We want to build a folding crop-spraying quadcopter for contractors and mid-size farms, the people who now drive a tractor over wet fields or hire a helicopter. They carry it on a pick-up beside the chemicals, so folded it must fit in 1.35 m long, 0.85 m wide and 0.9 m high, and it has to fold and unfold by hand without tools. It carries 50 litres of spray and takes off at no more than 95 kg.

It has to fly on the battery pack we already sell: 18 cells, 67 V, 30 Ah, 13.5 kg, 230 mm wide, 161 mm front to back and 230 mm high, with a sprung catch on each side and its contacts under a nose, 88 mm wide, that stands 46 mm out at the back. Full, it should hover for at least 6 minutes, and it must be able to spray the whole tank in 5 so that one load fits one battery. I want lift of at least one and a half times the take-off weight for gusts and hard stops. Tank and battery both get swapped in the field without tools, and the full tank must stay put in a 3 g jolt in any direction, upward too. Expect pesticide, dust and a hose-down every evening.

Plan on 2,000 a year. Parts and assembly should stay under 6,000 euros with one battery, so watch anything that takes a lot of handwork. How you make things and who supplies them is up to you.

---

**What 95 kg asks of four rotors**

At take-off each rotor carries 95 × 9.81 / 4 = 233 N. Lift of 1.5 times the weight means 350 N a rotor; I lay the structure out for 430 N.

Rotor size follows from the hover time. A 1.22 m rotor needs about 2.1 kW of ideal power at 233 N, or 2.8 kW at 75 % efficiency. Four of them, with drive losses and 1 kW for spraying, draw about 220 A at 67 V. The pack then lasts 30 / 220 × 60 = 8.2 minutes, or 7.0 with 15 % left in it. Hover power rises as the diameter falls, so a 1.0 m rotor would give 5.8 minutes and miss the target.

**Folding past each other**

The motors stand about 1,657 mm apart across and 1,553 mm along, so each arm is some 700 mm long and must lie along the body when folded. With all four hinges at one height, front and rear arms would have to lie side by side. A motor pod is 138 mm wide, which would bring the folded width to about 1.02 m. So the rear hinges stand 200 mm above the front ones. A folded front rotor reaches about 140 mm above its own arm, and the underside of the rear tube is at 177 mm. The blades fold back along their arms.

Two sloping side beams join the two heights. They stand 340 mm apart and leave an open bay into which tank and battery drop from above. A closed shell would need large openings just there.

**Frame**

The side beams are 80 × 25 mm box extrusions in 6061-T6, with 2 mm walls and a 4 mm top wall, because the tank's lock needs a window there. Each cross beam, a 6063-T6 extrusion with four screw ports, passes through the inner walls and butts on the outer ones. The M6 screws of a hinge fork therefore clamp fork, wall and cross beam in one stack. At full thrust the motor stands 634 mm outside that face: 430 N × 0.634 m = 273 N m, about 2.6 kN in each lower screw, against 11 kN of preload. Two ring dowels a fork take the twist.

**Arms and their hinges**

The arms are bought carbon tubes, 45 mm across with a 2 mm wall. At the mouth of the root a rear arm bears 430 N × 619 mm / 2,781 mm³ = 96 MPa. The maker has yet to state what the drilled and slotted tube bears. Aluminium tubes of that size would add 0.8 kg in all.

The hinge pin is 8 mm of hardened stainless steel. It takes 430 N × 727 mm over the 63 mm between the middles of the ears: 5 kN, or 99 MPa in shear. Its threaded end stands out below the fork in a collar, so that the pin is solid where it is sheared.

A threaded collar over the joint would be a simple lock, but slow, and it loosens without showing it. I use an over-centre handle, whose cam has a throw of 3 mm and stops 14° past centre. Disc springs hold the root against a milled face with 900 N, against an estimated peak of 535 N. A spring clip round the tube is the second lock.

Forks, roots and handles are drop forgings, milled only where they fit something. At 4,000 to 8,000 of each kind a year the cost target rules out cutting them from solid.

**Rotor drive**

Hover takes 2.8 kW at 2,400 rpm, or 11 N m; 430 N takes about 21 N m. A gearbox would allow a smaller motor, but adds oil, noise and wear over a wet field. The 111 × 22 mm outrunner drives directly. At 60 rpm/V it gives 0.159 N m an ampere: 12.7 N m at 80 A without end, and 23.8 N m at 150 A for seconds. Its shaft runs in two sealed 6002 bearings. Base, cap and bell are die cast in A380.

There are 16,000 blades a year. Laid-up carbon blades would be lighter, but each needs handwork, so the cost target decides for injection-moulded PA6-GF30. The root is moulded in two shots, since a 19 mm eye in one shot would have voids. Each blade turns on a steel bush that its bolt clamps solid, so the tightness of the bolt doesn't set the friction.

**Tank, lock and spray line**

The tank is rotationally moulded HDPE. A blow mould would make it faster, but 2,000 a year don't repay that tool. Its shoulders rest on the side beams, and two pins stop it from sliding down the slope.

Full and with its pumps it weighs about 54 kg, so 3 g upward is 1,600 N, or 800 N a side. A strap could hold that, but it is easily left off. Instead an aluminium eye under each shoulder dips into the beam, and a bought indexing plunger shoots its 8 mm pin into the eye: 800 N × 10 mm / 50 mm³ = 160 MPa. A knob that stands 12 mm out shows that the tank isn't locked.

One pump of 8 L/min would need 6.3 minutes for 50 litres, so there are two. Each feeds a spinning disc under a rear motor. A check valve at each disc keeps the tank from draining through a stopped pump.

**Power, leads and water**

Two copper bars of 80 mm² carry the battery's current to the rear board: 2.8 A/mm² in hover. Front arms carry power and signal leads; rear arms also a hose, an atomizer lead and an aerial lead. The leads wind up to four turns inside the tube, which gives the length that folding draws out.

The covers are moulded ASA with foam tape in their seams. Ribs wall the electronics off from the openings round the beams, the lower covers have drains, and the boards are to be varnished.

**Assembly and service**

Beams, forks and landing gear come first, then the finished arms with motors and leads. Decks, boards and covers follow, then cradle, battery and tank, and the blades last. To lift the tank out, one unscrews a plug by hand and pulls two push-in hoses and both plungers. Since the check valves stay on the arms, a tank that isn't empty would then spill pesticide; both hoses need self-closing couplings. The battery's handle draws in its catches.

**Check against the brief**

- Folded size: met, about 1,190 × 745 × 755 mm over the open latch handles, stowed blades and hubs, against 1,350 × 850 × 900 mm.
- Folding by hand: met; latches and blades need no tool.
- 50 litres: met, with 2.2 litres of air over them.
- Take-off at 95 kg: missed. The budget is 45 kg with battery, but the parts add up to an estimated 48.6 kg, so a full tank of water gives 98.6 kg. At least 3.6 kg must come out, plus what thicker side beams and the couplings add, first from the arms' castings and forgings, whose walls have to be worked out anew. These weigh an estimated 6 kg in all and can't give that much alone, so cross beams, covers and bought parts must get lighter too. Until weight comes out, the fill is about 46 litres.
- Hover for 6 minutes: to be tested; 7.0 calculated, 6.6 at 98.6 kg.
- Tank sprayed in 5 minutes: to be tested with the self-closing couplings in the hoses, since they throttle the flow; 50 / 16 = 3.1 minutes at the pumps' rating.
- Lift: to be tested; 4 × 430 N is 1.85 times the weight of 95 kg, and 1.78 times that of 98.6 kg.
- Battery: met; the cradle, 232 × 163 mm inside, takes the given pack of 230 × 161 mm and its catches.
- Swaps without tools: met for the battery, not yet for the tank: its hoses would spill, and a full one of 54 kg takes two people. That is too much to lift over the beams: a pump on the pick-up must fill and empty it in place, so that only 4 kg are lifted. Whether filling in place may stand for a swap is for the buyer to decide.
- Tank at 3 g: to be tested; above, only the plunger's pin is worked out, for the upward case. The eyes' inserts and welded bosses in the HDPE must be worked out too, and so must the tank's pins, shoulders and sump for jolts down, forward, back and sideways.
- Pesticide, dust and hose: to be tested.
- 6,000 euros: not costed; parts and hours of assembly must be priced before release. Moulded blades, forgings and the rotationally moulded tank serve it.

Two weak spots remain. Full yaw twists the frame, and the ends of the side beams' top windows then see an estimated 207 MPa against a yield of 240, so the frame must go on a twist rig. A margin of 1.16 is too thin in flight: the top walls must get thicker, at some weight; by how much has to be worked out, fatigue included. The glass-filled blades must be whirled beyond full speed, moist, before anyone stands near them.

**Thin beams and open hoses**

The model below doesn't have these changes yet. Its release waits for the beams, the couplings, the filling pump, the costing and the weight, since 46 litres are not the 50 that the brief asks for.

design.py (build123d, millimetres) builds the pieces and their assembly, and ends with product, the parts list, where each made piece names the folder of its shop programs. Its other words: bodies: what moves as one, the first standing still; joins: how the copies of a body hold; joints: a tree, each at 0 in the pose drawn; stops: copies that meet at the end of a range; followers: pushed along until they touch; cables: drawn only; order: each copy with the way it comes from, and how far; show: about six seconds of the product at work; bends: pressed aside as the other moves; limbs: a latch, tab or flap that bends as part of its piece; carries: the load of its use; yearly: how many are made in a year; spec: the ratings, loads, sizes and flows of such a product; drives: what moves each axis; tools: tool points with their payload; balances: it walks, flies, swims or balances. Part 1 of 5:

FILE: design.py
"""Folding crop-spraying quadcopter of 95 kg take-off mass.

Sizes are given in the flight frame: arms level, nose toward -y. STANCE leans that frame back onto the skids."""

import functools
import math
from collections import defaultdict
from itertools import combinations
from typing import NamedTuple

from build123d import *


FRONT, REAR = -1, 1
ENDS, SIDES = (FRONT, REAR), (1, -1)
STANCE = Rot(-6, 0, 0) * Pos(0, -60, 0)

# Centre frame: two sloping side beams, and a cross beam at each station (y, z)
STATION = {FRONT: (-378, 382), REAR: (338, 582)}
BEAM_IN, BEAM_W, BEAM_H, BEAM_R, BEAM_WALL, BEAM_OVER = 170, 25, 80, 2.5, 2, 31
BEAM_OUT = BEAM_IN + BEAM_W
BEAM_ROOF = 4  # the top wall, whose rims carry the frame's twist past the window for the tank's eye
CROSS_W, CROSS_H, CROSS_R, CROSS_WALL = 44, 60, 8, 2.5
CROSS_HALF = BEAM_OUT - BEAM_WALL
BOLTS = [(y * (CROSS_W / 2 - CROSS_R), z * (CROSS_H / 2 - CROSS_R)) for y in SIDES for z in SIDES]
RUN, RISE = (b - a for a, b in zip(STATION[FRONT], STATION[REAR]))
SLOPE = math.degrees(math.atan2(RISE, RUN))
FORK_WAY, GROMMET_D, GROMMET_BORE, BOLT_HOLE = 34, 28, 24, 6.4
DOWELS, DOWEL_D, DOWEL_L, DOWEL_SEAT = (BOLTS[0], BOLTS[-1]), 8, 10, 4.5  # ring dowels round two of each fork's screws locate it and take its twist

# Arms. An arm's own frame has x along the tube from the pivot, and y toward the side that it folds to.
ARM_ANGLE = {FRONT: 31.5, REAR: 35.5}
ARM_LENGTH = {FRONT: 691, REAR: 727}
ARM_FOLD = {FRONT: 123.5, REAR: 126}
PIVOT_OUT, PIVOT_SIDE, PIVOT_OFFSET = 63, {FRONT: -7, REAR: 13}, 36
TUBE_D, TUBE_WALL, TUBE_START, TUBE_SHORT = 45, 2, 20, 22
CANT = 3  # each motor leans about its tube, which helps the yaw
PIN_D, PIN_PLAY, PIN_CHAMFER, PIVOT_L = 8, 0.04, 0.4, 78
KNUCKLE_H, ROOT_H, SPACER_T, HINGE_PLAY = 53, 57, 1, 0.2
SEAT_PLAY, LEAD_IN, SOCKET_LEAD_IN = 0.1, 0.5, 1

# Rotors, 48 inch. A pod's own frame stands on the tube's axis under the motor.
ROTOR_R, BLADE_BOLT, BLADE_ROOT_R, BLADE_ROOT_T, TIP_RISE = 610, 31, 22, 19, 35
POD_SEAM, POD_TOP, POD_BOTTOM, POD_WALL = 16, 44, -37, 2.5
BELL_D, BELL_RIM, BELL_TOP = 128, 45.5, 82
MOTORS = [(-1, FRONT, 1, 73), (-1, REAR, -1, 12), (1, REAR, 1, -6), (1, FRONT, -1, -63)]  # side, end, sense of turning, heading of the blades

# Landing gear
LEG_D, LEG_WALL, LEG_BEND, LEG_SPLAY = 25, 2, 50, 5
LEG_TOP = {FRONT: (-311, 339), REAR: (312, 517)}  # where a leg's axis crosses the side beam's inner face
LEG_RAKE = {FRONT: 27, REAR: 26.5}
TEE_DOWN = {FRONT: 150, REAR: 275}
CROSSBAR_D, CROSSBAR_WALL, CROSSBAR_L = 20, 2, {FRONT: 322, REAR: 351}  # the front one sits higher on the splayed legs, and is the shorter

# Covers. The nose's own frame lies in its seam.
COVER_WALL, WELL_FLOOR = 2.5, 3
NOSE = Pos(0, -493, 317) * Rot(25, 0, 0)
TAIL_SEAM = 603

PITCH = {3: 0.5, 4: 0.7, 5: 0.8, 6: 1, 8: 1.25}
RIVET_NUTS = {4: (6, 6.9, 10.5, 4.5, 4.7), 5: (7, 7.9, 12.5, 5.5, 5.6)}  # by thread: hole, head, length, threaded length, neck's bore
LONG_RIVET_NUT = 15  # length of the M5 for walls of 3 to 5.5
CLINCH_NUTS = {3: (4.2, 6.3, 1.5), 4: (5.4, 7.9, 2)}  # by thread: hole, body, height
FOOT = (Align.CENTER, Align.CENTER, Align.MIN)
HEAD = (Align.CENTER, Align.CENTER, Align.MAX)
UP, DOWN, PLUS_X, MINUS_X, PLUS_Y, MINUS_Y = (0, 0, 1), (0, 0, -1), (1, 0, 0), (-1, 0, 0), (0, 1, 0), (0, -1, 0)


# ---------------------------------------------------------------- modelling aids


def sin(degrees):
    return math.sin(math.radians(degrees))


def cos(degrees):
    return math.cos(math.radians(degrees))


def tan(degrees):
    return math.tan(math.radians(degrees))


def polar(radius, degrees, centre=(0, 0)):
    return centre[0] + radius * cos(degrees), centre[1] + radius * sin(degrees)


def point(frame, *at):
    return (frame * Pos(*at)).position


def heading(frame, way):
    return point(frame, *way) - frame.position


def facing(at, way):
    """A frame at a point, with its z along way."""
    return Location(Plane(Vector(at), z_dir=Vector(way)))


def corner_arc(before, corner, after, radius):
    """Start, middle and end of the arc that rounds a corner."""
    a, b = (before - corner).normalized(), (after - corner).normalized()
    half = a.get_angle(b) / 2
    return corner + a * (radius / tan(half)), corner + (a + b).normalized() * (radius / sin(half) - radius), corner + b * (radius / tan(half))


def outline(corners, plane=Plane.XY):
    """A face from corners (x, y) or (x, y, radius)."""
    spots = [Vector(c[0], c[1]) for c in corners]
    runs = [corner_arc(spots[k - 1], p, spots[(k + 1) % len(spots)], c[2]) if len(c) > 2 else (p,) for k, (p, c) in enumerate(zip(spots, corners))]
    edges = []
    for run, following in zip(runs, runs[1:] + runs[:1]):
        if len(run) == 3:
            edges.append(Edge.make_three_point_arc(*run))
        if (following[0] - run[-1]).length > 1e-5:
            edges.append(Edge.make_line(run[-1], following[0]))
    face = Face(Wire(edges))
    return plane * (face if face.normal_at().Z > 0 else -face)


def inset(corners, by):
    """The corners of an outline whose edges lie so far inside these."""
    spots, out = [Vector(c[0], c[1]) for c in corners], []
    sense = math.copysign(1, sum(a.cross(b).Z for a, b in zip(spots, spots[1:] + spots[:1])))
    for k, (spot, corner) in enumerate(zip(spots, corners)):
        a, b = (Vector(0, 0, sense).cross(run).normalized() for run in (spot - spots[k - 1], spots[(k + 1) % len(spots)] - spot))
        spot += (a + b) * (by / (1 + a.dot(b)))
        out.append((spot.X, spot.Y, *(r - math.copysign(by, sense * a.cross(b).Z) for r in corner[2:])))
    return out


def drafted(corners, plane, half, draft):
    """An outline that is drawn out to both sides of its plane, narrowing by the draft."""
    small = inset(corners, half * tan(draft))
    return Solid.make_loft([outline(c, plane.offset(at)).outer_wire() for c, at in ((small, -half), (corners, 0), (small, half))], ruled=True)


def rectangle(x0, x1, y0, y1, *radius):
    return [(x0, y0, *radius), (x1, y0, *radius), (x1, y1, *radius), (x0, y1, *radius)]


def both_sides(half):
    """The corners of a whole outline from those of its +x half."""
    return [*half, *((-c[0], *c[1:]) for c in reversed(half) if c[0])]


def turned(corners):
    """A solid of revolution about z from corners (radius, z) or (radius, z, rounding)."""
    return Solid.revolve(outline(corners, Plane.XZ), 360, Axis.Z)


def post(start, end, d, end_d=None):
    """A cylinder or cone between two points."""
    start, way = Vector(start), Vector(end) - Vector(start)
    plane = Plane(start, z_dir=way)
    return Solid.make_cone(d / 2, end_d / 2, way.length, plane) if end_d and end_d != d else Solid.make_cylinder(d / 2, way.length, plane)


def block(x0, x1, y0, y1, z0, z1):
    return Solid.make_box(abs(x1 - x0), abs(y1 - y0), abs(z1 - z0), Plane((min(x0, x1), min(y0, y1), min(z0, z1))))


def hull(points):
    """The convex solid over some points."""
    points, faces = sorted({tuple(map(float, p)) for p in points}), {}
    for a, b, c in combinations(points, 3):
        u, v = [q - p for p, q in zip(a, b)], [q - p for p, q in zip(a, c)]
        n = u[1] * v[2] - u[2] * v[1], u[2] * v[0] - u[0] * v[2], u[0] * v[1] - u[1] * v[0]
        if (size := math.hypot(*n)) < 1e-6:
            continue
        heights = [sum(k * (q - p) for k, p, q in zip(n, a, spot)) / size for spot in points]
        if max(heights) < 1e-7 or min(heights) > -1e-7:
            faces[tuple(p for p, h in zip(points, heights) if abs(h) < 1e-7)] = Vector(n).normalized()
    shell = []
    for spots, normal in faces.items():
        spots = [Vector(p) for p in spots]
        middle = sum(spots, Vector()) / len(spots)
        first = spots[0] - middle
        spots.sort(key=lambda p: math.atan2(first.cross(p - middle).dot(normal), first.dot(p - middle)))
        shell.append(Face(Wire.make_polygon(spots)))
    return Solid(Shell(shell)).fix()


def faceted(half, radius):
    """A symmetric body of facets and blends: the hull over the blends' centres (the +x half), grown by their radius."""
    return hull([*half, *((-x, y, z) for x, y, z in half)]).offset_3d(None, radius)


def ring(corners, z):
    return [(x, y, z) for x, y in corners]


def tapered(x0, x1, y0, y1, z0, z1, draft):
    """A block that has these sizes at z0 and narrows toward z1."""
    lean = abs(z1 - z0) * tan(draft)
    (x0, x1), (y0, y1) = sorted((x0, x1)), sorted((y0, y1))
    return hull(ring(rectangle(x0, x1, y0, y1), z0) + ring(rectangle(x0 + lean, x1 - lean, y0 + lean, y1 - lean), z1))


class Bore(NamedTuple):
    """A drilled hole. thread: its tapped depth; depth: how far it has its full diameter; sunk: across its countersink."""

    at: tuple
    along: tuple
    d: float
    depth: float
    thread: float = 0
    pitch: float = 0
    reamed: bool = False
    sunk: float = 0

    @property
    def drill(self):
        return round(self.d - (self.pitch or PITCH[self.d]), 1) if self.thread else self.d

    def solid(self):
        r, tip = self.drill / 2, self.depth + 0.3 * self.drill
        mouth = [(self.d / 2, 0), (self.d / 2, self.thread), (r, self.thread)] if self.thread else [(r, 0)]
        if self.sunk:
            mouth = [(self.sunk / 2, 0), (r, self.sunk / 2 - r)]
        return facing(self.at, self.along) * turned([(0, 0), *mouth, (r, self.depth), (0, tip)])

    def seat(self, above=0):
        """Where a screw's head bears, so far above the hole's mouth."""
        return facing(self.at, -Vector(self.along)) * Pos(0, 0, above)


def tapped(at, along, d, thread, pitch=0):
    return Bore(at, along, d, thread + 3 * (pitch or PITCH[d]), thread, pitch)


def rivet_hole(at, along, d, depth=4):
    """For a rivet nut that lies flush."""
    hole, head, *_ = RIVET_NUTS[d]
    return Bore(at, along, hole, depth, sunk=head)


def lead_in(at, along, d, size=LEAD_IN):
    """The chamfer at the mouth of a bore."""
    return facing(at, along) * turned([(0, 0), (d / 2 + size, 0), (d / 2 - 0.5, size + 0.5), (0, size + 0.5)])


def moved(frame, bores):
    return [b._replace(at=tuple(point(frame, *b.at)), along=tuple(heading(frame, b.along))) for b in bores]


def drill(bores):
    """Takes the holes out of the part that is being built."""
    if bores:
        add([bore.solid() for bore in bores], mode=Mode.SUBTRACT)


class Panel(NamedTuple):
    """A flat of a sheet-metal piece. holes: (x, y, d), or outlines; flanges: what is bent from it."""

    corners: list
    holes: list = ()
    flanges: list = ()

    def face(self):
        holes = [outline(h).outer_wire() if isinstance(h, list) else Wire.make_circle(h[2] / 2, Plane((h[0], h[1], 0))) for h in self.holes]
        return Face(outline(self.corners).outer_wire(), holes)


class Flange(NamedTuple):
    """A bend that starts at a panel's edge. turn: of the flange's own y, which points away from that edge."""

    middle: tuple
    turn: float
    width: float
    angle: float
    panel: Panel


def folded(panel, t, frame=Location()):
    """The solids of a sheet-metal piece; bends have an inner radius of one thickness."""
    solids = [frame * Solid.extrude(panel.face(), (0, 0, t))]
    for flange in panel.flanges:
        edge, axis = frame * Pos(*flange.middle) * Rot(0, 0, flange.turn), 2 * t if flange.angle > 0 else -t
        section = outline(rectangle(-flange.width / 2, flange.width / 2, 0, t), Plane.XZ)
        solids.append(edge * Solid.revolve(section, abs(flange.angle), Axis((0, 0, axis), (flange.angle, 0, 0))))
        solids += folded(flange.panel, t, edge * Pos(0, 0, axis) * Rot(flange.angle, 0, 0) * Pos(0, 0, -axis))
    return solids


class Moulding(NamedTuple):
    """A moulding as its two mould halves see it: the outer body, and all that the core takes out of it."""

    outer: Solid
    hollow: list


def hollowed(shell):
    """Starts the part that is being built from a moulding."""
    add(shell.outer)
    add([solid for room in shell.hollow for solid in room.solids()], mode=Mode.SUBTRACT)


def beam_z(y):
    """Height of the side beams' centre line."""
    return STATION[FRONT][1] + (y - STATION[FRONT][0]) * RISE / RUN


def beam_top(y):
    return beam_z(y) + BEAM_H / 2 / cos(SLOPE)


def station(end):
    return Pos(0, *STATION[end])


def fork_frame(side, end):
    """On the side beam's outer face: x outward, y toward the side that the arm folds to."""
    return Location(Plane((side * BEAM_OUT, *STATION[end]), (side, 0, 0), (0, 0, -side * end)))


def arm_in_fork(end):
    return Pos(PIVOT_OUT, PIVOT_SIDE[end]) * Rot(0, 0, -ARM_ANGLE[end]) * Pos(0, -PIVOT_OFFSET)


def arm_frame(side, end):
    return fork_frame(side, end) * arm_in_fork(end)


def upright_arm(side, end):
    return arm_frame(side, end) * Rot(0 if side * end < 0 else 180, 0, 0)


def pod_frame(side, end):
    return upright_arm(side, end) * Pos(ARM_LENGTH[end], 0, 0) * Rot(CANT * side * end, 0, 0)


# ---------------------------------------------------------------- landing gear

SOCKET_L, SOCKET_END, SOCKET_FLAT, TONGUE_L, TONGUE_T = 58, 5, 16.5, 93, 10
MOUNT_FACE = Rot(0, LEG_SPLAY, 0)  # the beam's inner face, seen from a mount: x points outward
MOUNT_HOLES = rectangle(-9, 9, 50, 84)  # across and up the tongue
MOUNT_PINS, MOUNT_PIN_D = [(0, 51), (0, 83)], 6  # spring pins through tongue and beam keep a leg from turning
OUTER_HOLES = rectangle(-9, 9, 67, 84)  # in the beam's outer wall, clear of the rear fork
INNER_PATTERN, OUTER_PATTERN = ([*((at, 4.5) for at in screws), *((at, MOUNT_PIN_D) for at in MOUNT_PINS)] for screws in (MOUNT_HOLES, OUTER_HOLES))
LEG_SCREWS = [(1, -18), (-1, -32), (1, -46)]  # side of the socket, and height
MOUNT_BORES = [
    *moved(MOUNT_FACE, [Bore((-TONGUE_T, *at), PLUS_X, d, TONGUE_T + 1) for at, d in INNER_PATTERN]),
    *(Bore((s * SOCKET_FLAT, 0, z), (-s, 0, 0), 4, 8, 6) for s, z in LEG_SCREWS),  # these screws pin the leg, whose end bears on the socket's floor
]
KNEE_DOWN = 302
SKID = [(205, -442, 0), (205, -320, 0), (200, -221, 84), (206, 251, 84), (213, 350, 0)]  # corners of a skid, over the floor
NUT_PLATE_W, NUT_PLATE_ENDS, NUT_PLATE_T = 28, (44, 90), BEAM_W - 2 * BEAM_WALL - SEAT_PLAY  # it fills the beam, so that both walls carry the leg
NUT_PLATE_SECTION = rectangle(0, NUT_PLATE_T, -NUT_PLATE_W / 2, NUT_PLATE_W / 2, 1)
NUT_PLATE_BORES = [
    *(tapped((x, *at), along, 4, 9) for x, along, holes in ((0, PLUS_X, MOUNT_HOLES), (NUT_PLATE_T, MINUS_X, OUTER_HOLES)) for at in holes),
    *(Bore((0, *at), PLUS_X, MOUNT_PIN_D, NUT_PLATE_T + 1) for at in MOUNT_PINS),
]


def leg_frame(side, end):
    """Where a leg's axis crosses the beam's inner face: z up the leg, x outward."""
    up = Vector(-side * sin(LEG_SPLAY), -end * cos(LEG_SPLAY) * sin(LEG_RAKE[end]), cos(LEG_SPLAY) * cos(LEG_RAKE[end]))
    out = Vector(side, 0, 0)
    return Location(Plane((side * BEAM_IN, *LEG_TOP[end]), out - up * out.dot(up), up))


def leg_corners(side):
    front, rear = (leg_frame(side, end) for end in ENDS)
    skid = [point(STANCE.inverse(), side * x, y, z + LEG_D / 2) for x, y, z in SKID]
    heel = (point(STANCE * rear).Z - LEG_D / 2) / heading(STANCE * rear, UP).Z
    return [point(front, 0, 0, -SOCKET_END), point(front, 0, 0, -KNEE_DOWN), *skid, point(rear, 0, 0, -heel), point(rear, 0, 0, -SOCKET_END)]


def leg_bores(side):
    return [b for end in ENDS for b in moved(leg_frame(side, end), [Bore((s * LEG_D / 2, 0, z), (-s, 0, 0), 4.2, 4) for s, z in LEG_SCREWS])]


def leg(side):
    corners = leg_corners(side)
    arcs = [corner_arc(*corners[k - 1 : k + 2], LEG_BEND) for k in range(1, len(corners) - 1)]
    straights = zip([corners[0], *(a[2] for a in arcs)], [*(a[0] for a in arcs), corners[-1]])
    with BuildPart() as part:
        with BuildLine() as path:
            for a, b in straights:
                Line(a, b)
            for arc in arcs:
                ThreePointArc(*arc)
        with BuildSketch(Plane(corners[0], z_dir=corners[1] - corners[0])):
            Circle(LEG_D / 2)
            Circle(LEG_D / 2 - LEG_WALL, mode=Mode.SUBTRACT)
        sweep(path=path.wire())
        drill(leg_bores(side))
    return part.part


def make_left_leg():
    return leg(1)


def make_right_leg():
    return leg(-1)


@functools.cache
def mount_forging():
    with BuildPart() as socket:
        extrude(outline(rectangle(-18.5, 18.5, -SOCKET_L, 0), Plane.YZ), SOCKET_FLAT, both=True, taper=3)
        add(post((0, 0, -SOCKET_L - 1), (0, 0, 1), 36), mode=Mode.INTERSECT)
    with BuildPart() as tongue:
        extrude(outline([(-15, -16), (15, -16), (15, TONGUE_L, 8), (-15, TONGUE_L, 8)], Plane.YZ), 14, both=True, taper=3)
        add(MOUNT_FACE * block(-TONGUE_T, 0, -20, 20, -30, 100), mode=Mode.INTERSECT)
    return socket.part + tongue.part


def make_leg_mount():
    with BuildPart() as mount:
        add(mount_forging())
        add(post((0, 0, -SOCKET_L - 1), (0, 0, -SOCKET_END), LEG_D + SEAT_PLAY), mode=Mode.SUBTRACT)
        add(lead_in((0, 0, -SOCKET_L), UP, LEG_D + SEAT_PLAY), mode=Mode.SUBTRACT)
        drill(MOUNT_BORES)
    return mount.part


def make_nut_plate():
    with BuildPart() as plate:
        extrude(outline(NUT_PLATE_SECTION, Plane.XY.offset(NUT_PLATE_ENDS[0])), NUT_PLATE_ENDS[1] - NUT_PLATE_ENDS[0])
        drill(NUT_PLATE_BORES)
    return plate.part


TEE_H, TEE_WALL, TEE_SLIT, TEE_NECK, TEE_SOCKET_L, TEE_SCREW = 30, 4, 2.5, 15, 29, 32
TEE_CHEEK, TEE_GIVE = 13.2, 0.3  # where head and nut bear; how far each cheek closes before it meets the crossbar
TEE_BORES = [Bore((TEE_SCREW, s * TEE_CHEEK, 0), (0, -s, 0), 4.5, 6) for s in SIDES]


def tee_frame(side, end):
    """On the leg's axis, with x toward the crossbar."""
    return leg_frame(side, end) * Pos(0, 0, -TEE_DOWN[end]) * Rot(0, 0, 180)


@functools.cache
def tee_moulding():
    """A slit collar round the leg and a slit socket for the crossbar; one screw draws both shut."""
    r, half, lean = LEG_D / 2, TEE_H / 2, TEE_H / 2 * tan(0.6)
    swing = (TEE_SCREW - TEE_NECK) * tan(LEG_SPLAY) - TEE_GIVE  # the socket is oval, so that it takes the leg's splay

    def oval(x, radius):
        return outline(rectangle(-radius, radius, -radius - swing, radius + swing, radius), Plane.YZ.offset(x))

    with BuildPart() as tee:
        add(turned([(0, -half), (r + TEE_WALL - lean, -half, 1), (r + TEE_WALL, 0), (r + TEE_WALL - lean, half, 1), (0, half)]))
        extrude(oval(6, TEE_CHEEK - 0.2), TEE_NECK + TEE_SOCKET_L - 6, dir=PLUS_X)
        add(post((TEE_SCREW, -TEE_CHEEK, 0), (TEE_SCREW, TEE_CHEEK, 0), 11))
        add(turned([(0, -half), (r + lean, -half), (r, 0), (r + lean, half), (0, half)]), mode=Mode.SUBTRACT)
        slit = [(TEE_SLIT / 2 + 2 * lean, -TEE_H), (TEE_SLIT / 2, 0), (TEE_SLIT / 2 + 2 * lean, TEE_H)]
        extrude(outline(both_sides(slit), Plane.YZ), 60, dir=PLUS_X, mode=Mode.SUBTRACT)
    socket = Solid.make_loft([oval(TEE_NECK + x, CROSSBAR_D / 2 + TEE_GIVE + x * tan(0.6)).outer_wire() for x in (0, 60)], ruled=True)
    return Moulding(tee.part, [socket])


def make_tee():
    with BuildPart() as tee:
        hollowed(tee_moulding())
        drill(TEE_BORES)
    return tee.part


def crossbar_frame(end):
    at = point(tee_frame(1, end), TEE_SCREW, 0, 0)
    return Pos(0, at.Y, at.Z)


RADAR_SCREW_X = 42


def crossbar_bores(end):
    bores = [b for s in SIDES for b in moved(crossbar_frame(end).inverse() * tee_frame(s, end), [Bore((TEE_SCREW, CROSSBAR_D / 2, 0), MINUS_Y, 4.5, CROSSBAR_D + 1)])]
    return bores + [Bore((s * RADAR_SCREW_X, -CROSSBAR_D / 2, 0), PLUS_Y, 4.5, CROSSBAR_D + 1) for s in SIDES if end == FRONT]


def crossbar(end):
    with BuildPart() as bar:
        with BuildSketch(Plane.YZ):
            Circle(CROSSBAR_D / 2)
            Circle(CROSSBAR_D / 2 - CROSSBAR_WALL, mode=Mode.SUBTRACT)
        extrude(amount=CROSSBAR_L[end] / 2, both=True)
        drill(crossbar_bores(end))
    return bar.part


def make_front_crossbar():
    return crossbar(FRONT)


def make_rear_crossbar():
    return crossbar(REAR)


# ---------------------------------------------------------------- arm hinge and latch

HEEL, ROOT_END, ROOT_OD, ROOT_WAY, CROSS_SCREW_X = 16, 108, 52, 34, 44
PEG_AT, PEG_ANGLE, PEG_D, PEG_H, PEG_L = 21, 26, 6, 6, 24  # two ISO 8734 pins end the fold: their place from the pivot
PEG, PEG_PRESS = polar(PEG_AT, PEG_ANGLE, (0, PIVOT_OFFSET)), 0.03
PIVOT_TAIL, PIVOT_DRAW = 7, 1.5  # the pivot's threaded end stands out under the fork, in a collar, so that it is solid where it is sheared
PIVOT_COLLAR = (14, PIN_D + 0.1, PIVOT_TAIL + PIVOT_DRAW)  # its screw draws the ears onto the spacers until the arm turns at 12 N m
EAR_R, EAR_LEAD_IN, EAR_CUTTER, EAR_RUN, FLANGE_T, FORK_H, FORK_DRAFT = 13, 3, 16, 56, 8, 83, 1.5
LATCH_PIN, STUD_L, STUD_AF, STUD_END, LONG_PIN_L, SHORT_PIN_L, LATCH_SLOT = (10, -39), 75, 6, 6, 23, 17, 8
PIN_FLAT, FLAT_L = 2.6, 8.4  # from a latch pin's axis to the flat that the stud bears on; that flat's length
DISC_SPRING, NESTED, SPRING_TRAVEL = (8, 4.2, 0.4, 0.2), 5, 0.13  # DIN 2093 A 8: outside, bore, thickness, cone; two nests lie rim to rim under the stud's screw
NEST_H = NESTED * DISC_SPRING[2] + DISC_SPRING[3] - SPRING_TRAVEL  # as fitted
SPRING_STACK = 2 * NEST_H  # the screw is turned 3/8 past snug in the shut latch and held by its locking patch: 900 N, and 2.8 kN a mm
STUD_LIFT = 0.25  # the shut cam lifts the short pin off the stud's end, so that the springs carry the latch
CAM_PIN = (LATCH_PIN[0] + STUD_L + STUD_LIFT + 2 * PIN_FLAT, LATCH_PIN[1])
CAM_R, CAM_THROW, PAST_CENTRE, LATCH_STRETCH = 10, 3, 14, 0.04  # stud, pins and fork yield this much to the springs
CAM_CENTRE = polar(CAM_THROW, 180 + PAST_CENTRE)
CAM_SEAT = CAM_PIN[0] + CAM_CENTRE[0] - CAM_R + LATCH_STRETCH
SEAT_CUTTER, SEAT_RUN = 12, (LATCH_PIN[1] - 2.5, LATCH_PIN[1] + 6)
SLOT_CUTTER, SLOT_RUN, STUD_SWING, FINGER_R = 40, 30, 22, 8.5
SLOT_FLOOR = LATCH_PIN[1] + STUD_AF / 2 + 0.5  # clear of the stud's corners
FORK_SLOT = polar(SLOT_CUTTER / 2 - STUD_AF / 2 - 0.15, 90 - STUD_SWING, polar(5.5, -STUD_SWING, LATCH_PIN))  # centre of the inner end of the slot whose floor ends the stud's swing
EAR_IN, EAR_OUT, EAR_FLAT = (KNUCKLE_H + HINGE_PLAY) / 2 + SPACER_T, (PIVOT_L - PIVOT_TAIL) / 2, PIVOT_OUT - EAR_R
ROOT_BORES = [
    Bore((0, PIVOT_OFFSET, KNUCKLE_H / 2), DOWN, PIN_D, KNUCKLE_H + 3, reamed=True),
    *(Bore((*PEG, s * KNUCKLE_H / 2), (0, 0, -s), PEG_D - PEG_PRESS, PEG_L - PEG_H + 0.2, reamed=True) for s in SIDES),  # the pins are pressed to the bottom
    *(Bore((CROSS_SCREW_X, 0, s * ROOT_H / 2), (0, 0, -s), 5, 10, 8) for s in SIDES),
]
ROOT_MOUTHS = [(*at, s * KNUCKLE_H / 2, d) for s in SIDES for at, d in (((0, PIVOT_OFFSET), PIN_D), (PEG, PEG_D - PEG_PRESS))]  # holes with a lead-in
FORK_DOWELS = [Bore((0, y, z), PLUS_X, DOWEL_D, DOWEL_SEAT, reamed=True) for y, z in DOWELS]
FORGE_STOCK, KNUCKLE_STEP = 1.2, 11
GUIDE_R, GUIDE_H, GUIDE_ARC, GUIDE_TAPE = 22, 20, (120, 280), 0.5  # folding wraps the leads round this milled and taped rib on the knuckle
CABLE_BUSH = (28, 38, 6, 2)  # lines the cable ways of root and fork: bore, flange, shank's length, flange's height
STOP_CUTTER, STOP_RUN, HEEL_RUN = 16, (-26, -9), (-36, -10)  # the faces on which the open arm stops are milled, on the fork and on the root


def in_fork(end, x, y):
    return tuple(point(arm_in_fork(end), x, y, 0))[:2]


def fork_bores(end):
    return [
        *(Bore((FLANGE_T, y, z), MINUS_X, BOLT_HOLE, FLANGE_T + 1) for y, z in BOLTS),
        Bore((PIVOT_OUT, PIVOT_SIDE[end], EAR_OUT), DOWN, PIN_D, PIVOT_L + 3, reamed=True),
        Bore((*in_fork(end, *LATCH_PIN), LONG_PIN_L / 2 + 1), DOWN, PIN_D, LONG_PIN_L + 4, reamed=True),
    ]


def tangent(centre, radius, spot, way):
    """Where a line from spot touches a circle."""
    reach = math.dist(centre, spot)
    return polar(radius, math.degrees(math.atan2(spot[1] - centre[1], spot[0] - centre[0]) + way * math.acos(radius / reach)), centre)


def finger_edge(end):
    """The outer edge of a fork's finger, from the beam to the latch pin's boss."""
    pin = in_fork(end, *LATCH_PIN)
    root = (0, min(pin[1] + 22, -36))
    return root, tangent(pin, FINGER_R, root, 1)


@functools.cache
def fork_forging(end):
    pivot, pin = (PIVOT_OUT, PIVOT_SIDE[end]), in_fork(end, *LATCH_PIN)
    edge = ARM_FOLD[end] - ARM_ANGLE[end] + PEG_ANGLE - math.degrees(math.acos((EAR_R + PEG_D / 2) / PEG_AT))  # the ears' edge that the peg meets
    touch = polar(EAR_R, edge, pivot)
    back, front = touch[1] + touch[0] / tan(edge), -30
    high = FORK_H / 2
    with BuildPart() as fork:
        with BuildSketch():
            add(outline([(0, front), tangent(pivot, EAR_R, (0, front), 1), pivot, touch, (0, back)]))
            with Locations(pivot):
                Circle(EAR_R)
        extrude(amount=high, both=True)
        lean = 90 * tan(FORK_DRAFT)
        extrude(outline([(0, -high), (90, lean - high), (90, high - lean), (0, high)], Plane.XZ), 60, both=True, mode=Mode.INTERSECT)
        gap = EAR_IN - 2.4
        extrude(outline([(FLANGE_T, -gap), (90, -gap - lean), (90, gap + lean), (FLANGE_T, gap)], Plane.XZ), 60, both=True, mode=Mode.SUBTRACT)
        extrude(outline(rectangle(front + 1, 24, 2 - high, high - 2, 6), Plane.YZ), FLANGE_T, taper=3)
        with BuildPart(mode=Mode.PRIVATE) as finger:  # carries the latch pin and the face that the arm root stops on
            with BuildSketch():
                add(outline([*finger_edge(end), pin, in_fork(end, HEEL + FORGE_STOCK, -29), in_fork(end, HEEL + FORGE_STOCK, -17), (FLANGE_T, -21), (0, -20)]))
                with Locations(pin):
                    Circle(FINGER_R)
            extrude(amount=15, both=True)
            half = LONG_PIN_L / 2 + pin[0] * tan(FORK_DRAFT)
            extrude(outline([(0, -half), (90, lean - half), (90, half - lean), (0, half)], Plane.XZ), 120, both=True, mode=Mode.INTERSECT)
        add(finger.part)
    return fork.part


def stop_cut(side, run):
    """What the cutter takes from a stop face; side: where it passes."""
    r = STOP_CUTTER / 2
    return outline(rectangle(*sorted((HEEL, HEEL + side * STOP_CUTTER)), run[0] - r, run[1] + r, r))


def fork(end):
    with BuildPart() as part:
        add(fork_forging(end))
        for s in SIDES:
            with BuildSketch(Plane.YZ.offset(FLANGE_T)):
                with Locations((0, s * (EAR_IN - EAR_CUTTER / 2))):
                    SlotCenterToCenter(2 * EAR_RUN, EAR_CUTTER)
            extrude(amount=100, mode=Mode.SUBTRACT)
            add(block(EAR_FLAT, 100, -60, 60, s * EAR_OUT, s * 50), mode=Mode.SUBTRACT)
            tip = PIVOT_OUT + EAR_R + 1
            extrude(outline([(tip - 1 - EAR_LEAD_IN, s * EAR_IN), (tip, s * EAR_IN), (tip, s * (EAR_IN + (EAR_LEAD_IN + 1) * tan(30)))], Plane.XZ), 60, both=True, mode=Mode.SUBTRACT)
            add(lead_in((PIVOT_OUT, PIVOT_SIDE[end], s * EAR_OUT), (0, 0, -s), PIN_D), mode=Mode.SUBTRACT)
        extrude(arm_in_fork(end) * stop_cut(1, STOP_RUN), 16, both=True, mode=Mode.SUBTRACT)
        add(post((-1, 0, 0), (FLANGE_T + 1, 0, 0), FORK_WAY), mode=Mode.SUBTRACT)
        with BuildSketch():
            with Locations(arm_in_fork(end) * Pos(*polar(SLOT_RUN / 2, -STUD_SWING, FORK_SLOT))):
                SlotCenterToCenter(SLOT_RUN, SLOT_CUTTER, -STUD_SWING)
        extrude(amount=LATCH_SLOT / 2, both=True, mode=Mode.SUBTRACT)
        drill(fork_bores(end) + FORK_DOWELS)
    return part.part


def make_front_fork():
    return fork(FRONT)


def make_rear_fork():
    return fork(REAR)


def round_pivot(inner, outer, half):
    """A part of a ring about the pivot, as far as the leads wrap."""
    start, end = GUIDE_ARC
    return Pos(0, PIVOT_OFFSET) * Rot(0, 0, start) * Solid.revolve(outline(rectangle(inner, outer, -half, half), Plane.XZ), end - start, Axis.Z)


@functools.cache
def root_forging():
    half, y, heel, guide = ROOT_H / 2 + FORGE_STOCK, PIVOT_OFFSET, HEEL - FORGE_STOCK, GUIDE_R + FORGE_STOCK + 0.4
    with BuildPart() as root:
        add(post((heel - 1, 0, 0), (ROOT_END, 0, 0), ROOT_OD))
        extrude(outline(rectangle(heel - 0.5, ROOT_END, -40, 40)), half, both=True, taper=2, mode=Mode.INTERSECT)
        web = [(HEEL + 2, -8, 3), (56, -8, 4), (62, 22, 10), (26, y + 17, 8), (-12, y + 12, 11), (-12, y - 12, 11), (HEEL + 2, y - 13, 3)]
        extrude(outline(web), half, both=True, taper=2)
        with BuildSketch():
            with Locations((0, y)):
                Circle(guide)
            first, last = (polar(guide, a, (0, y)) for a in GUIDE_ARC)
            add(outline([(8, y + 8), first, (-40, first[1] + 10), (-40, 0), (last[0], 0), last, (10, y - 10)]), mode=Mode.INTERSECT)
        extrude(amount=GUIDE_H / 2, both=True, taper=2)
        lug = [(CAM_SEAT - 20, -20), (CAM_SEAT - 9, LATCH_PIN[1] - 9, 3), (CAM_SEAT + 0.9, LATCH_PIN[1] - 9, 1), (CAM_SEAT + 0.9, -20)]
        extrude(outline(lug), 10, both=True, taper=2)
        for s in SIDES:
            extrude(outline([(22, 30, 3), (46, 28.5, 2), (31, 42, 3)], Plane.XY.offset(s * 6)), half, dir=(0, 0, s), taper=-3, mode=Mode.SUBTRACT)
    return root.part


def make_arm_root():
    with BuildPart() as root:
        add(root_forging())
        add(block(-50, 150, -100, 100, -ROOT_H / 2, ROOT_H / 2), mode=Mode.INTERSECT)
        add([block(-50, 150, KNUCKLE_STEP, 100, s * KNUCKLE_H / 2, s * ROOT_H) for s in SIDES], mode=Mode.SUBTRACT)
        extrude(stop_cut(-1, HEEL_RUN), ROOT_H, both=True, mode=Mode.SUBTRACT)
        ends = [polar(GUIDE_R + STOP_CUTTER / 2, a, (0, PIVOT_OFFSET)) for a in GUIDE_ARC]
        add([round_pivot(GUIDE_R, GUIDE_R + STOP_CUTTER, ROOT_H), *(post((x, y, -ROOT_H), (x, y, ROOT_H), STOP_CUTTER) for x, y in ends)], mode=Mode.SUBTRACT)
        add(post((TUBE_START, 0, 0), (ROOT_END + 1, 0, 0), TUBE_D + SEAT_PLAY), mode=Mode.SUBTRACT)  # the tube is bonded in
        add(post((HEEL - FORGE_STOCK - 1, 0, 0), (ROOT_END, 0, 0), ROOT_WAY), mode=Mode.SUBTRACT)
        r = SEAT_CUTTER / 2
        extrude(outline(rectangle(CAM_SEAT, CAM_SEAT + 2 * r, SEAT_RUN[0] - r, SEAT_RUN[1] + r, r)), 11, both=True, mode=Mode.SUBTRACT)  # the cam's seat, with a lip
        add(block(CAM_SEAT - 25, CAM_SEAT + 5, SLOT_FLOOR, -60, -LATCH_SLOT / 2, LATCH_SLOT / 2), mode=Mode.SUBTRACT)
        drill(ROOT_BORES)
        add(lead_in((ROOT_END, 0, 0), MINUS_X, TUBE_D + SEAT_PLAY, SOCKET_LEAD_IN), mode=Mode.SUBTRACT)
        add([lead_in((x, y, z), (0, 0, -z), d) for x, y, z, d in ROOT_MOUTHS], mode=Mode.SUBTRACT)
    return root.part


SPACER = Panel([(-10, -8, 5), (4, -11, 3), (12, -21, 3), (27, -18, 4), (27, -3, 3), (13, 2, 3), (7, 11, 4), (-10, 9, 6)], [(0, 0, PIN_D + 0.3)])


def make_hinge_spacer():
    """Self-adhesive film; its thickness includes the adhesive."""
    with BuildPart() as spacer:
        extrude(SPACER.face(), SPACER_T)
    return spacer.part


PIVOT_HEAD = (13, 4)  # across flats, height
PIVOT_BORE = Bore((0, 0, -PIVOT_L), UP, 6, 12, 10.5)


def make_pivot_sleeve():
    with BuildPart() as pivot:
        with BuildSketch():
            RegularPolygon(PIVOT_HEAD[0] / 2, 6, major_radius=False)
        extrude(amount=PIVOT_HEAD[1])
        Cylinder((PIN_D - PIN_PLAY) / 2, PIVOT_L, align=HEAD)
        chamfer(pivot.faces().sort_by(Axis.Z)[0].edges(), PIN_CHAMFER)
        drill([PIVOT_BORE])
    return pivot.part


def make_pivot_collar():
    return sleeve(*PIVOT_COLLAR)


STUD_FILLET, STUD_RUN_OUT = 0.4, 1.2  # the stud has no relief, and is screwed home on its shoulder with threadlocker
LONG_PIN_BORES = [Bore((PIN_FLAT, 0, 0), MINUS_X, 4, 11, 9), Bore((PIN_FLAT, 0, 0), MINUS_X, 4 + 2 * STUD_FILLET, STUD_RUN_OUT)]
SHORT_PIN_BORES = [Bore((PIN_FLAT, 0, 0), MINUS_X, 4.1, 8)]


def latch_pin(length, flats, bores):
    with BuildPart() as pin:
        Cylinder((PIN_D - PIN_PLAY) / 2, length)
        chamfer(pin.edges().filter_by(GeomType.CIRCLE), PIN_CHAMFER)
        for s in flats:
            add(block(s * PIN_FLAT, s * PIN_D, -PIN_D, PIN_D, -FLAT_L / 2, FLAT_L / 2), mode=Mode.SUBTRACT)
        drill(bores)
    return pin.part


def make_long_pin():
    return latch_pin(LONG_PIN_L, (1,), LONG_PIN_BORES)


def make_short_pin():
    return latch_pin(SHORT_PIN_L, SIDES, SHORT_PIN_BORES)


STUD_BORE = tapped((0, 0, STUD_L), DOWN, 4, 9)


def make_latch_stud():
    with BuildPart() as stud:
        with BuildSketch():
            RegularPolygon(STUD_AF / 2, 6, major_radius=False)
        extrude(amount=STUD_L)
        add(turned([(0, 1), (2.8, 1), (2.8, 0), (2, 0, STUD_FILLET), (2, 0.5 - STUD_END), (1.5, -STUD_END), (0, -STUD_END)]))
        drill([STUD_BORE])
    return stud.part


HANDLE_L, HANDLE_TOE, HANDLE_HALF, CAM_STOCK = 96, 42, 9, 1
HANDLE_BORE = Bore((0, 0, SHORT_PIN_L / 2), DOWN, PIN_D, SHORT_PIN_L + 3, reamed=True)
CLIP_X, CLIP_W, CLIP_T, CLIP_WRAP, CLIP_GRIP = 78, 16, 1, 128, 0.3  # a spring clip on the handle snaps over the arm tube, as a second lock
HANDLE_BACK = CAM_CENTRE[1] - HANDLE_HALF
CLIP_BORE = Bore((CLIP_X, HANDLE_BACK, 0), PLUS_Y, 3, 6, 5)


@functools.cache
def handle_forging():
    """A channel with an eccentric cam at one end; its toes land on the arm tube just past centre."""
    x, y = CAM_CENTRE
    half, slot = SHORT_PIN_L / 2, LATCH_SLOT / 2
    flare = lambda at: slot + (at + 10) * tan(1.5)
    toe = -LATCH_PIN[1] - math.sqrt((TUBE_D / 2) ** 2 - flare(17) ** 2)
    with BuildPart() as outer:
        with BuildSketch():
            with Locations(CAM_CENTRE):
                Circle(CAM_R + CAM_STOCK)
            add(outline([(x, HANDLE_BACK), (HANDLE_L - 1, HANDLE_BACK, 4), (HANDLE_L, y), (HANDLE_L - 1, 4, 3), (HANDLE_TOE + 16, 7, 8), (HANDLE_TOE + 4, toe, 2), (HANDLE_TOE - 4, toe, 2), (HANDLE_TOE - 14, y + HANDLE_HALF, 6), (x, y + HANDLE_HALF)]))
        extrude(amount=half, both=True)
        lean = 20 * tan(1.5)
        extrude(outline([(y - 20, lean - half), (y, -half), (y + 20, lean - half), (y + 20, half - lean), (y, half), (y - 20, half - lean)], Plane.YZ), 120, both=True, mode=Mode.INTERSECT)
    with BuildPart() as channel:
        extrude(outline([(-14, -flare(-14)), (20, -flare(20)), (20, flare(20)), (-14, flare(-14))], Plane.YZ), 120, both=True)
        extrude(outline([(10, -12), (110, -12), (110, -6), (10.5, -6)]), 10, both=True, mode=Mode.SUBTRACT)
    return Moulding(outer.part, [channel.part])


def make_latch_handle():
    with BuildPart() as handle:
        hollowed(handle_forging())
        with BuildSketch():  # the cam is milled
            with Locations(CAM_CENTRE):
                Circle(CAM_R + 2 * CAM_STOCK)
            add(Pos(*CAM_CENTRE) * outline([(-CAM_R, -CAM_R, CAM_R), (2 * CAM_R, -CAM_R), (2 * CAM_R, CAM_R), (-CAM_R, CAM_R, CAM_R)]), mode=Mode.SUBTRACT)
        extrude(amount=SHORT_PIN_L, both=True, mode=Mode.SUBTRACT)
        drill([HANDLE_BORE, CLIP_BORE])
    return handle.part


HOOK_Y, HOOK_W, HOOK_T = -190, 24, 4.5
HOOK_TOP, HOOK_FOOT, HOOK_LIP = 473, 424, 5
HOOK_X = BEAM_OUT + PIVOT_OUT + PIVOT_OFFSET - (HOOK_Y - STATION[FRONT][0] - PIVOT_SIDE[FRONT]) * tan(ARM_FOLD[FRONT] - ARM_ANGLE[FRONT] - 90) - 1.5
HOOK_BORES = [Bore((BEAM_OUT + HOOK_T + 0.5, 0, HOOK_TOP - z), MINUS_X, 4.5, 7) for z in (7, 21)]


@functools.cache
def hook_moulding():
    """A ribbed band from the side beam down to a cradle for the folded front arm; it springs down as the tube rides over its lip, which holds 80 N."""
    x, z, r, t, foot = HOOK_X, STATION[FRONT][1], TUBE_D / 2 + 0.5, HOOK_T, HOOK_FOOT
    floor, crest = z - r, z - TUBE_D / 2 + HOOK_LIP
    lip = [(x + 9, floor - t, 14), (x + 20.5, crest - t + 0.5, 2), (x + 34, floor - t, 1.5), (x + 35.5, floor - 1, 1.5), (x + 20.5, crest + 0.5, 3), (x + 9, floor, 12)]
    band = [(BEAM_OUT, HOOK_TOP), (BEAM_OUT, foot - 2, 8), (x - r - 12, z + 12, 10), (x - r - t, floor - t, r + t - 6), *lip, (x - r + 0.3, floor, r - 6), (x - r - 8, z + 15, 14), (BEAM_OUT + t, foot + 0.6, 3.5), (BEAM_OUT + t, HOOK_TOP, 2)]
    rib = [(BEAM_OUT, foot), (BEAM_OUT, foot - 22, 2), (x - r - 22, z + 1, 10), (x - r - 11, floor - 15, 28), (x + 14, floor - 9, 8), (x + 31, floor - 1.5), (x + 20.5, crest - 2), (x + 10, floor - 2), (x - r + 2, floor - 2, 17), (x - r - 10, z + 13), (BEAM_OUT + 2, foot)]
    with BuildPart() as hook:
        add(drafted(band, Plane.XZ, HOOK_W / 2, 0.6))
        extrude(outline(rib, Plane.XZ), 2, both=True)
    return hook.part


def make_arm_hook():
    with BuildPart() as hook:
        add(hook_moulding())
        drill(HOOK_BORES)
    return hook.part


# ---------------------------------------------------------------- centre frame

BEAM = station(FRONT) * Rot(SLOPE, 0, 0)  # a side beam's own frame: y along it
LEAD_SLOTS, LEAD_SLOT, LEAD_SAG = (-216, 222), (50, 28, 13), 29  # where cables enter and leave a side beam, and how far they drop to its floor
TANK_PIN_Y = 30
EYE_X, EYE_Y, EYE_WINDOW = 184, -50, rectangle(-7.5, 7.5, -16, 28, 7.5)  # an eye on the tank dips into each beam, abreast of the load's centre
PLUNGER_DOWN, PLUNGER_HOLE, PLUNGER_SCREWS = 42, 12, [(s * 18, 0) for s in SIDES]  # a plunger locks it there; its knob lies under the stowed blades
WINDOW_PLAY = 0.2


def tank_pin_frame(side):
    return Pos(side * (BEAM_IN + BEAM_W / 2), TANK_PIN_Y, beam_top(TANK_PIN_Y)) * Rot(SLOPE, 0, 0)


def eye_frame(side):
    return Pos(side * EYE_X, EYE_Y, beam_top(EYE_Y)) * Rot(SLOPE, 0, 0)

def plunger_frame(side):
    """On the side beam's outer face: z outward, x along the beam."""
    return eye_frame(side) * Location(Plane((side * (BEAM_OUT - EYE_X), 0, -PLUNGER_DOWN), PLUS_Y, (side, 0, 0)))


def plunger_nuts(side):
    return moved(plunger_frame(side), [rivet_hole((*at, 0), DOWN, 4) for at in PLUNGER_SCREWS])


def eye_window(side):
    """The round-ended opening in the top wall, as a face; it runs on to the rear, since the tank lifts out plumb."""
    return BEAM.inverse() * eye_frame(side) * outline(EYE_WINDOW)


def hook_nuts(side):
    return [rivet_hole((side * BEAM_OUT, HOOK_Y, b.at[2]), (-side, 0, 0), 4) for b in HOOK_BORES]


def beam_bores(side):
    walls = [Bore((x, *at), along, d, 4) for x, along, pattern in ((0, PLUS_X, INNER_PATTERN), (BEAM_W, MINUS_X, OUTER_PATTERN)) for at, d in pattern]
    legs = [b for end in ENDS for b in moved(leg_frame(side, end) * MOUNT_FACE, walls)]
    bolts = []
    for end in ENDS:
        bolts += moved(fork_frame(side, end), [Bore((0, *at), MINUS_X, DOWEL_D, 4, reamed=True) if at in DOWELS else Bore((0, *at), MINUS_X, BOLT_HOLE, 4) for at in BOLTS])
    plunger = plunger_nuts(side) + moved(plunger_frame(side), [Bore((0, 0, 0), DOWN, PLUNGER_HOLE, 4)])
    return moved(BEAM.inverse(), legs + bolts + hook_nuts(side) + plunger + moved(tank_pin_frame(side), [rivet_hole((0, 0, 0), DOWN, 5, BEAM_ROOF + 2)]))


def along_slope(y):
    return (y - STATION[FRONT][0]) / cos(SLOPE)


def beam_windows(side):
    """The openings in the inner wall, as faces."""
    crossings = [(BEAM.inverse() * station(end), CROSS_W + 2 * WINDOW_PLAY, CROSS_H + 2 * WINDOW_PLAY, CROSS_R + WINDOW_PLAY) for end in ENDS]
    slots = [(Pos(0, along_slope(y), 0), *LEAD_SLOT) for y in LEAD_SLOTS]
    return [frame * outline(rectangle(-w / 2, w / 2, -h / 2, h / 2, r), Plane.YZ.offset(side * BEAM_IN)) for frame, w, h, r in crossings + slots]


def beam_section():
    """A side beam's extrusion: x points up."""
    with BuildSketch() as section:
        RectangleRounded(BEAM_H, BEAM_W, BEAM_R)
        with Locations(((BEAM_WALL - BEAM_ROOF) / 2, 0)):
            RectangleRounded(BEAM_H - BEAM_WALL - BEAM_ROOF, BEAM_W - 2 * BEAM_WALL, BEAM_R - BEAM_WALL, mode=Mode.SUBTRACT)
    return section.face()


def side_beam(side):
    profile = Pos(side * (BEAM_IN + BEAM_W / 2), -60, 0) * (Plane.ZX * beam_section())
    with BuildPart() as beam:
        extrude(profile, 900, dir=PLUS_Y)
        add(BEAM.inverse() * block(-300, 300, STATION[FRONT][0] - BEAM_OVER, STATION[REAR][0] + BEAM_OVER, 0, 900), mode=Mode.INTERSECT)
        extrude(beam_windows(side), BEAM_WALL, dir=(side, 0, 0), mode=Mode.SUBTRACT)
        extrude(eye_window(side), BEAM_ROOF, dir=DOWN, mode=Mode.SUBTRACT)
        for end in ENDS:
            add(BEAM.inverse() * station(end) * post((side * (BEAM_OUT - 4), 0, 0), (side * (BEAM_OUT + 1), 0, 0), GROMMET_D), mode=Mode.SUBTRACT)
        drill(beam_bores(side))
    return beam.part


def make_left_beam():
    return side_beam(1)


def make_right_beam():
    return side_beam(-1)


# Grommets in the cross beams: (x, face) with face -1 toward the nose
OUTER_WINDOW, INNER_WINDOW = 122, 58
CROSS_WINDOWS = {FRONT: [(s * OUTER_WINDOW, face) for s in SIDES for face in SIDES], REAR: [(s * x, face) for s in SIDES for x, face in ((139, -1), (OUTER_WINDOW, 1), (INNER_WINDOW, 1))]}
DECK_SCREWS = {FRONT: [(s * 45, 10) for s in SIDES], REAR: [(s * 20, 6) for s in SIDES]}  # x and z on the cross beam
RIVET_Z = 10.5  # no further from a cross beam's middle, so that a rivet nut's bead of 10 mm forms clear of the screw ports
CRADLE_SCREW_X, CRADLE_SCREW_Z = 103, (-RIVET_Z, RIVET_Z)
STAY_X, STAY_Z = {FRONT: 78, REAR: 150}, RIVET_Z  # where the decks' stays are screwed to the cross beams
SOCKET_SCREW_X, RTK_X, RTK_SCREW_X = 36, 88, 24
PORT_BOSS, TOP_RIB = 5.2, (10, 6.5)  # round each screw port; the rib that the screws on top hold in


def cross_section():
    with BuildSketch() as section:
        RectangleRounded(CROSS_W, CROSS_H, CROSS_R)
        with BuildSketch(mode=Mode.SUBTRACT) as room:
            Rectangle(CROSS_W - 2 * CROSS_WALL, CROSS_H - 2 * CROSS_WALL)
            with Locations(*((y * (1 + 3 / abs(y)), z * (1 + 3 / abs(z))) for y, z in BOLTS)):
                RectangleRounded(2 * PORT_BOSS + 6, 2 * PORT_BOSS + 6, PORT_BOSS, mode=Mode.SUBTRACT)
            with Locations((0, CROSS_H / 2)):
                RectangleRounded(TOP_RIB[0], 2 * TOP_RIB[1], 1.5, mode=Mode.SUBTRACT)
            fillet(room.vertices().filter_by(lambda v: abs(v.X) > CROSS_W / 2 - 3 or abs(v.Y) > CROSS_H / 2 - 3), 1)
        with Locations(*BOLTS):
            Circle(2.5, mode=Mode.SUBTRACT)  # screw ports for M6
    return section.face()


def deck_nuts(end):
    return [rivet_hole((x, end * CROSS_W / 2, z), (0, -end, 0), 5) for x, z in DECK_SCREWS[end]]


def stay_nuts(end):
    return [rivet_hole((s * STAY_X[end], end * CROSS_W / 2, STAY_Z), (0, -end, 0), 4) for s in SIDES]


CRADLE_NUTS = [rivet_hole((s * CRADLE_SCREW_X, -CROSS_W / 2, z), PLUS_Y, 5) for s in SIDES for z in CRADLE_SCREW_Z]


def cross_bores(end):
    ports = [Bore((s * CROSS_HALF, y, z), (-s, 0, 0), 6, 26, 22) for s in SIDES for y, z in BOLTS]
    dowels = [b for s in SIDES for b in moved(station(end).inverse() * fork_frame(s, end), [Bore((-BEAM_WALL, *at), MINUS_X, DOWEL_D, DOWEL_SEAT, reamed=True) for at in DOWELS])]
    bores = ports + dowels + deck_nuts(end) + stay_nuts(end)
    if end == REAR:
        bores += CRADLE_NUTS
        bores += [Bore((x, 0, CROSS_H / 2), DOWN, 4, 10.5, 8.5) for s in SIDES for x in (s * SOCKET_SCREW_X, RTK_X + s * RTK_SCREW_X)]
    return bores


def cross_beam(end):
    with BuildPart() as beam:
        extrude(Plane.YZ * cross_section(), CROSS_HALF, both=True)
        for x, face in CROSS_WINDOWS[end]:
            add(post((x, face * (CROSS_W / 2 + 1), 0), (x, face * 6, 0), GROMMET_D), mode=Mode.SUBTRACT)
        drill(cross_bores(end))
    return beam.part


def make_front_cross_beam():
    return cross_beam(FRONT)


def make_rear_cross_beam():
    return cross_beam(REAR)


# ---------------------------------------------------------------- motor pods and rotors

POD_R, CLAMP_GAP = 7, 1
POD_RIM = [(21, 81), (55, 54), (62, 15), (59, -29), (35, -58)]  # (across, along)
BASE_FACETS = [*ring(POD_RIM, POD_SEAM - 4), *ring([(18, 74), (49, 49), (57, 14), (55, -27), (32, -54)], POD_TOP - POD_R)]
BASE_NECK = [*ring([(33, -97), (35, -40)], POD_SEAM - 4), *ring([(28, -95), (30, -40)], POD_TOP - POD_R)]
CAP_FACETS = [*ring(POD_RIM, POD_SEAM + 4), *ring([(20.5, 80.5), (54, 53.5), (61, 15), (58, -28.5), (34, -57)], 8), (17, 76, -17), (44, 53, -14), (33, -52, -18), *ring([(28, 44), (28, -48)], POD_BOTTOM + POD_R)]
CAP_NECK = [*ring([(33, -97), (35, -40)], POD_SEAM + 4), *ring([(32, -96), (34, -40)], -12), *ring([(17, -95), (19, -40)], -27)]
CLAMP_RIBS, RIB_T = (-88, -32), 5
POD_LOCKS, POD_LOCK_SEAT = {1: -76, -1: -62}, -32.5  # a screw through the cap enters a hole in the tube, and sets and keeps the cant; one place for each hand
NOSE_PADS, PAD_H = [(52, s * 36) for s in SIDES], 0.8  # the halves meet here as they close, so that the other four screws clamp the tube
CLAMP_SCREWS = [*((x, s * 31) for x in CLAMP_RIBS for s in SIDES), *NOSE_PADS]
CLAMP_SEAT = 8
POST_D, POST_FOOT, POST_TOP, POST_BORE = 40, 32, 72, 28
BEARING_D, BEARING_OD, BEARING_W = 15, 32, 9  # 6002
HELD_SEAT, SLIDING_SEAT = BEARING_OD - 0.01, BEARING_OD + 0.01  # M7 below, where the thrust is taken; H7 above
WAVE_GAP = 0.8  # a wave washer under the upper bearing preloads both
UPPER_SHOULDER = POST_TOP - BEARING_W - WAVE_GAP
STATOR_SCREWS = [polar(27, a) for a in range(30, 360, 60)]
PHASE_AT, PHASE_WAY, PHASE_HOLE, PHASE_SLEEVE, HOSE_X, STALK_HOLE = polar(48, 45), (15, 31), 20, (17, 13, -103, -84), 57, 16
PHASE_RUN, PHASE_PLUG = Pos(*PHASE_AT, 27) * Rot(0, 0, 168), (16.5, 21.5, 34)  # from under the stator's leads to their connector: its diameter, start and mated length
CONE_SCREWS = rectangle(-17, 17, -17, 17)
BASE_BORES = [
    *(tapped((x, y, POD_SEAM + CLAMP_GAP / 2), UP, 4, 9) for x, y in CLAMP_SCREWS),
    *(Bore((x, y, POD_TOP - POD_WALL), UP, 4.5, 4) for x, y in STATOR_SCREWS),
    Bore((-106, *PHASE_WAY), PLUS_X, PHASE_SLEEVE[0], 23),  # the speed controller's plug passes here
]
CAP_BORES = [*(tapped((x, y, POD_BOTTOM), UP, 3, 8) for x, y in CONE_SCREWS), *(Bore((x, 0, POD_LOCK_SEAT), UP, 5, 14, 12) for x in POD_LOCKS.values())]


def pod_skin(body, neck, wall):
    return faceted(body, POD_R - wall).fuse(faceted(neck, POD_R - wall)).rotate(Axis.Z, -90)


def tube_bed():
    return post((-120, 0, 0), (-TUBE_SHORT, 0, 0), TUBE_D)


@functools.cache
def base_casting():
    """The upper half of the clamp, with the motor's post; post and bearing seats have their machining stock."""
    rim = POD_SEAM + CLAMP_GAP / 2
    outer = (pod_skin(BASE_FACETS, BASE_NECK, 0) & block(-150, 150, -100, 100, rim, 100)).fuse(post((0, 0, POD_TOP - 1), (0, 0, POST_TOP), POST_D + 1.7, POST_D + 0.5))
    seat = UPPER_SHOULDER
    outer = outer.cut(turned([(0, POST_FOOT + BEARING_W - 1), (POST_BORE / 2, POST_FOOT + BEARING_W - 1), (POST_BORE / 2 + 0.6, seat), (BEARING_OD / 2 - 0.45, seat), (BEARING_OD / 2 - 0.15, POST_TOP + 1), (0, POST_TOP + 1)]))
    ribs = [tapered(x - RIB_T / 2 - 0.6, x + RIB_T / 2 + 0.6, -34, 34, POD_TOP, rim, 1.5) for x in CLAMP_RIBS]
    bosses = [post((x, y, rim), (x, y, POD_TOP), 8, 9.5) for x, y in CLAMP_SCREWS]
    room = pod_skin(BASE_FACETS, BASE_NECK, POD_WALL).cut(*ribs, *bosses, post((0, 0, POST_FOOT), (0, 0, POD_TOP), POST_D - 1, POST_D))
    mouth = BEARING_OD / 2 + 0.8
    lower_seat = turned([(0, POST_FOOT - 1), (mouth, POST_FOOT - 1), (mouth, POST_FOOT), (BEARING_OD / 2 - 0.2, POST_FOOT + 1), (BEARING_OD / 2 - 0.45, POST_FOOT + BEARING_W), (0, POST_FOOT + BEARING_W)])
    return Moulding(outer, [room, lower_seat, tube_bed(), post((*PHASE_AT, POD_TOP - 4), (*PHASE_AT, POD_TOP + 1), PHASE_HOLE + 0.2, PHASE_HOLE)])


def make_motor_base():
    with BuildPart() as base:
        hollowed(base_casting())
        add(turned(rectangle(POST_D / 2, POST_D, POD_TOP, POST_TOP + 1)), mode=Mode.SUBTRACT)
        add(post((0, 0, POST_FOOT), (0, 0, POST_FOOT + BEARING_W), HELD_SEAT), mode=Mode.SUBTRACT)  # seats of two 6002 bearings
        add(post((0, 0, UPPER_SHOULDER), (0, 0, POST_TOP), SLIDING_SEAT), mode=Mode.SUBTRACT)
        add(lead_in((0, 0, POST_TOP), DOWN, SLIDING_SEAT), mode=Mode.SUBTRACT)
        drill(BASE_BORES)
    return base.part


@functools.cache
def cap_casting():
    """The lower half of the clamp: a scooped tub with two saddles."""
    rim = POD_SEAM - CLAMP_GAP / 2
    wells = [post((x, y, CLAMP_SEAT), (x, y, -45), 7.8, 10) for x, y in CLAMP_SCREWS]
    wells += [post((x, 0, POD_LOCK_SEAT), (x, 0, -45), 10.2, 11.4) for x in POD_LOCKS.values()]
    pads = [post((x, y, rim), (x, y, rim + PAD_H), 9.2, 9) for x, y in NOSE_PADS]
    outer = (pod_skin(CAP_FACETS, CAP_NECK, 0) & block(-150, 150, -100, 100, -100, rim)).fuse(*pads).cut(*wells)
    ribs = [tapered(x - RIB_T / 2 - 1, x + RIB_T / 2 + 1, -31, 31, POD_BOTTOM, rim, 1.2) for x in CLAMP_RIBS]
    stop = tapered(-TUBE_SHORT - 0.4, -TUBE_SHORT + 4, -8, 8, POD_BOTTOM, -19, 1.5)
    saddles = [post((x, 0, POD_BOTTOM), (x, 0, -19), 15, 8) for x in POD_LOCKS.values()]
    bosses = [post((x, y, rim), (x, y, -45), 12, 14.6) for x, y in CLAMP_SCREWS] + [post((x, y, POD_BOTTOM + 10), (x, y, POD_BOTTOM), 7, 7.6) for x, y in CONE_SCREWS]
    webs = [tapered(x - 7.4, x + 7.4, y, 1.6 * y, -45, rim, 1.2) for x, y in CLAMP_SCREWS if x == CLAMP_RIBS[0]]
    room = pod_skin(CAP_FACETS, CAP_NECK, POD_WALL).cut(*ribs, stop, *saddles, *bosses, *webs, *pads)
    y, z = polar(TUBE_D / 2, -2)
    trough = Solid.extrude(outline([(-y, z), (y, z), (y + 25 * tan(2), z + 25), (-y - 25 * tan(2), z + 25)], Plane.YZ.offset(-120)), (120 - TUBE_SHORT - 4, 0, 0))
    holes = [post((x, y, rim + 2), (x, y, CLAMP_SEAT - 1), 4.9, 4.5) for x, y in CLAMP_SCREWS]
    holes += [post((x, 0, -19), (x, 0, POD_LOCK_SEAT - 1), 4, 3.6) for x in POD_LOCKS.values()]
    holes += [post((0, 0, POD_BOTTOM + 4), (0, 0, POD_BOTTOM - 1), STALK_HOLE + 0.2, STALK_HOLE), post((HOSE_X - 1, 0, -20), (HOSE_X - 1, 0, -40), 16, 15)]
    return Moulding(outer, [room, tube_bed().fuse(trough), *holes])


def make_motor_cap():
    with BuildPart() as cap:
        hollowed(cap_casting())
        drill(CAP_BORES)
    return cap.part
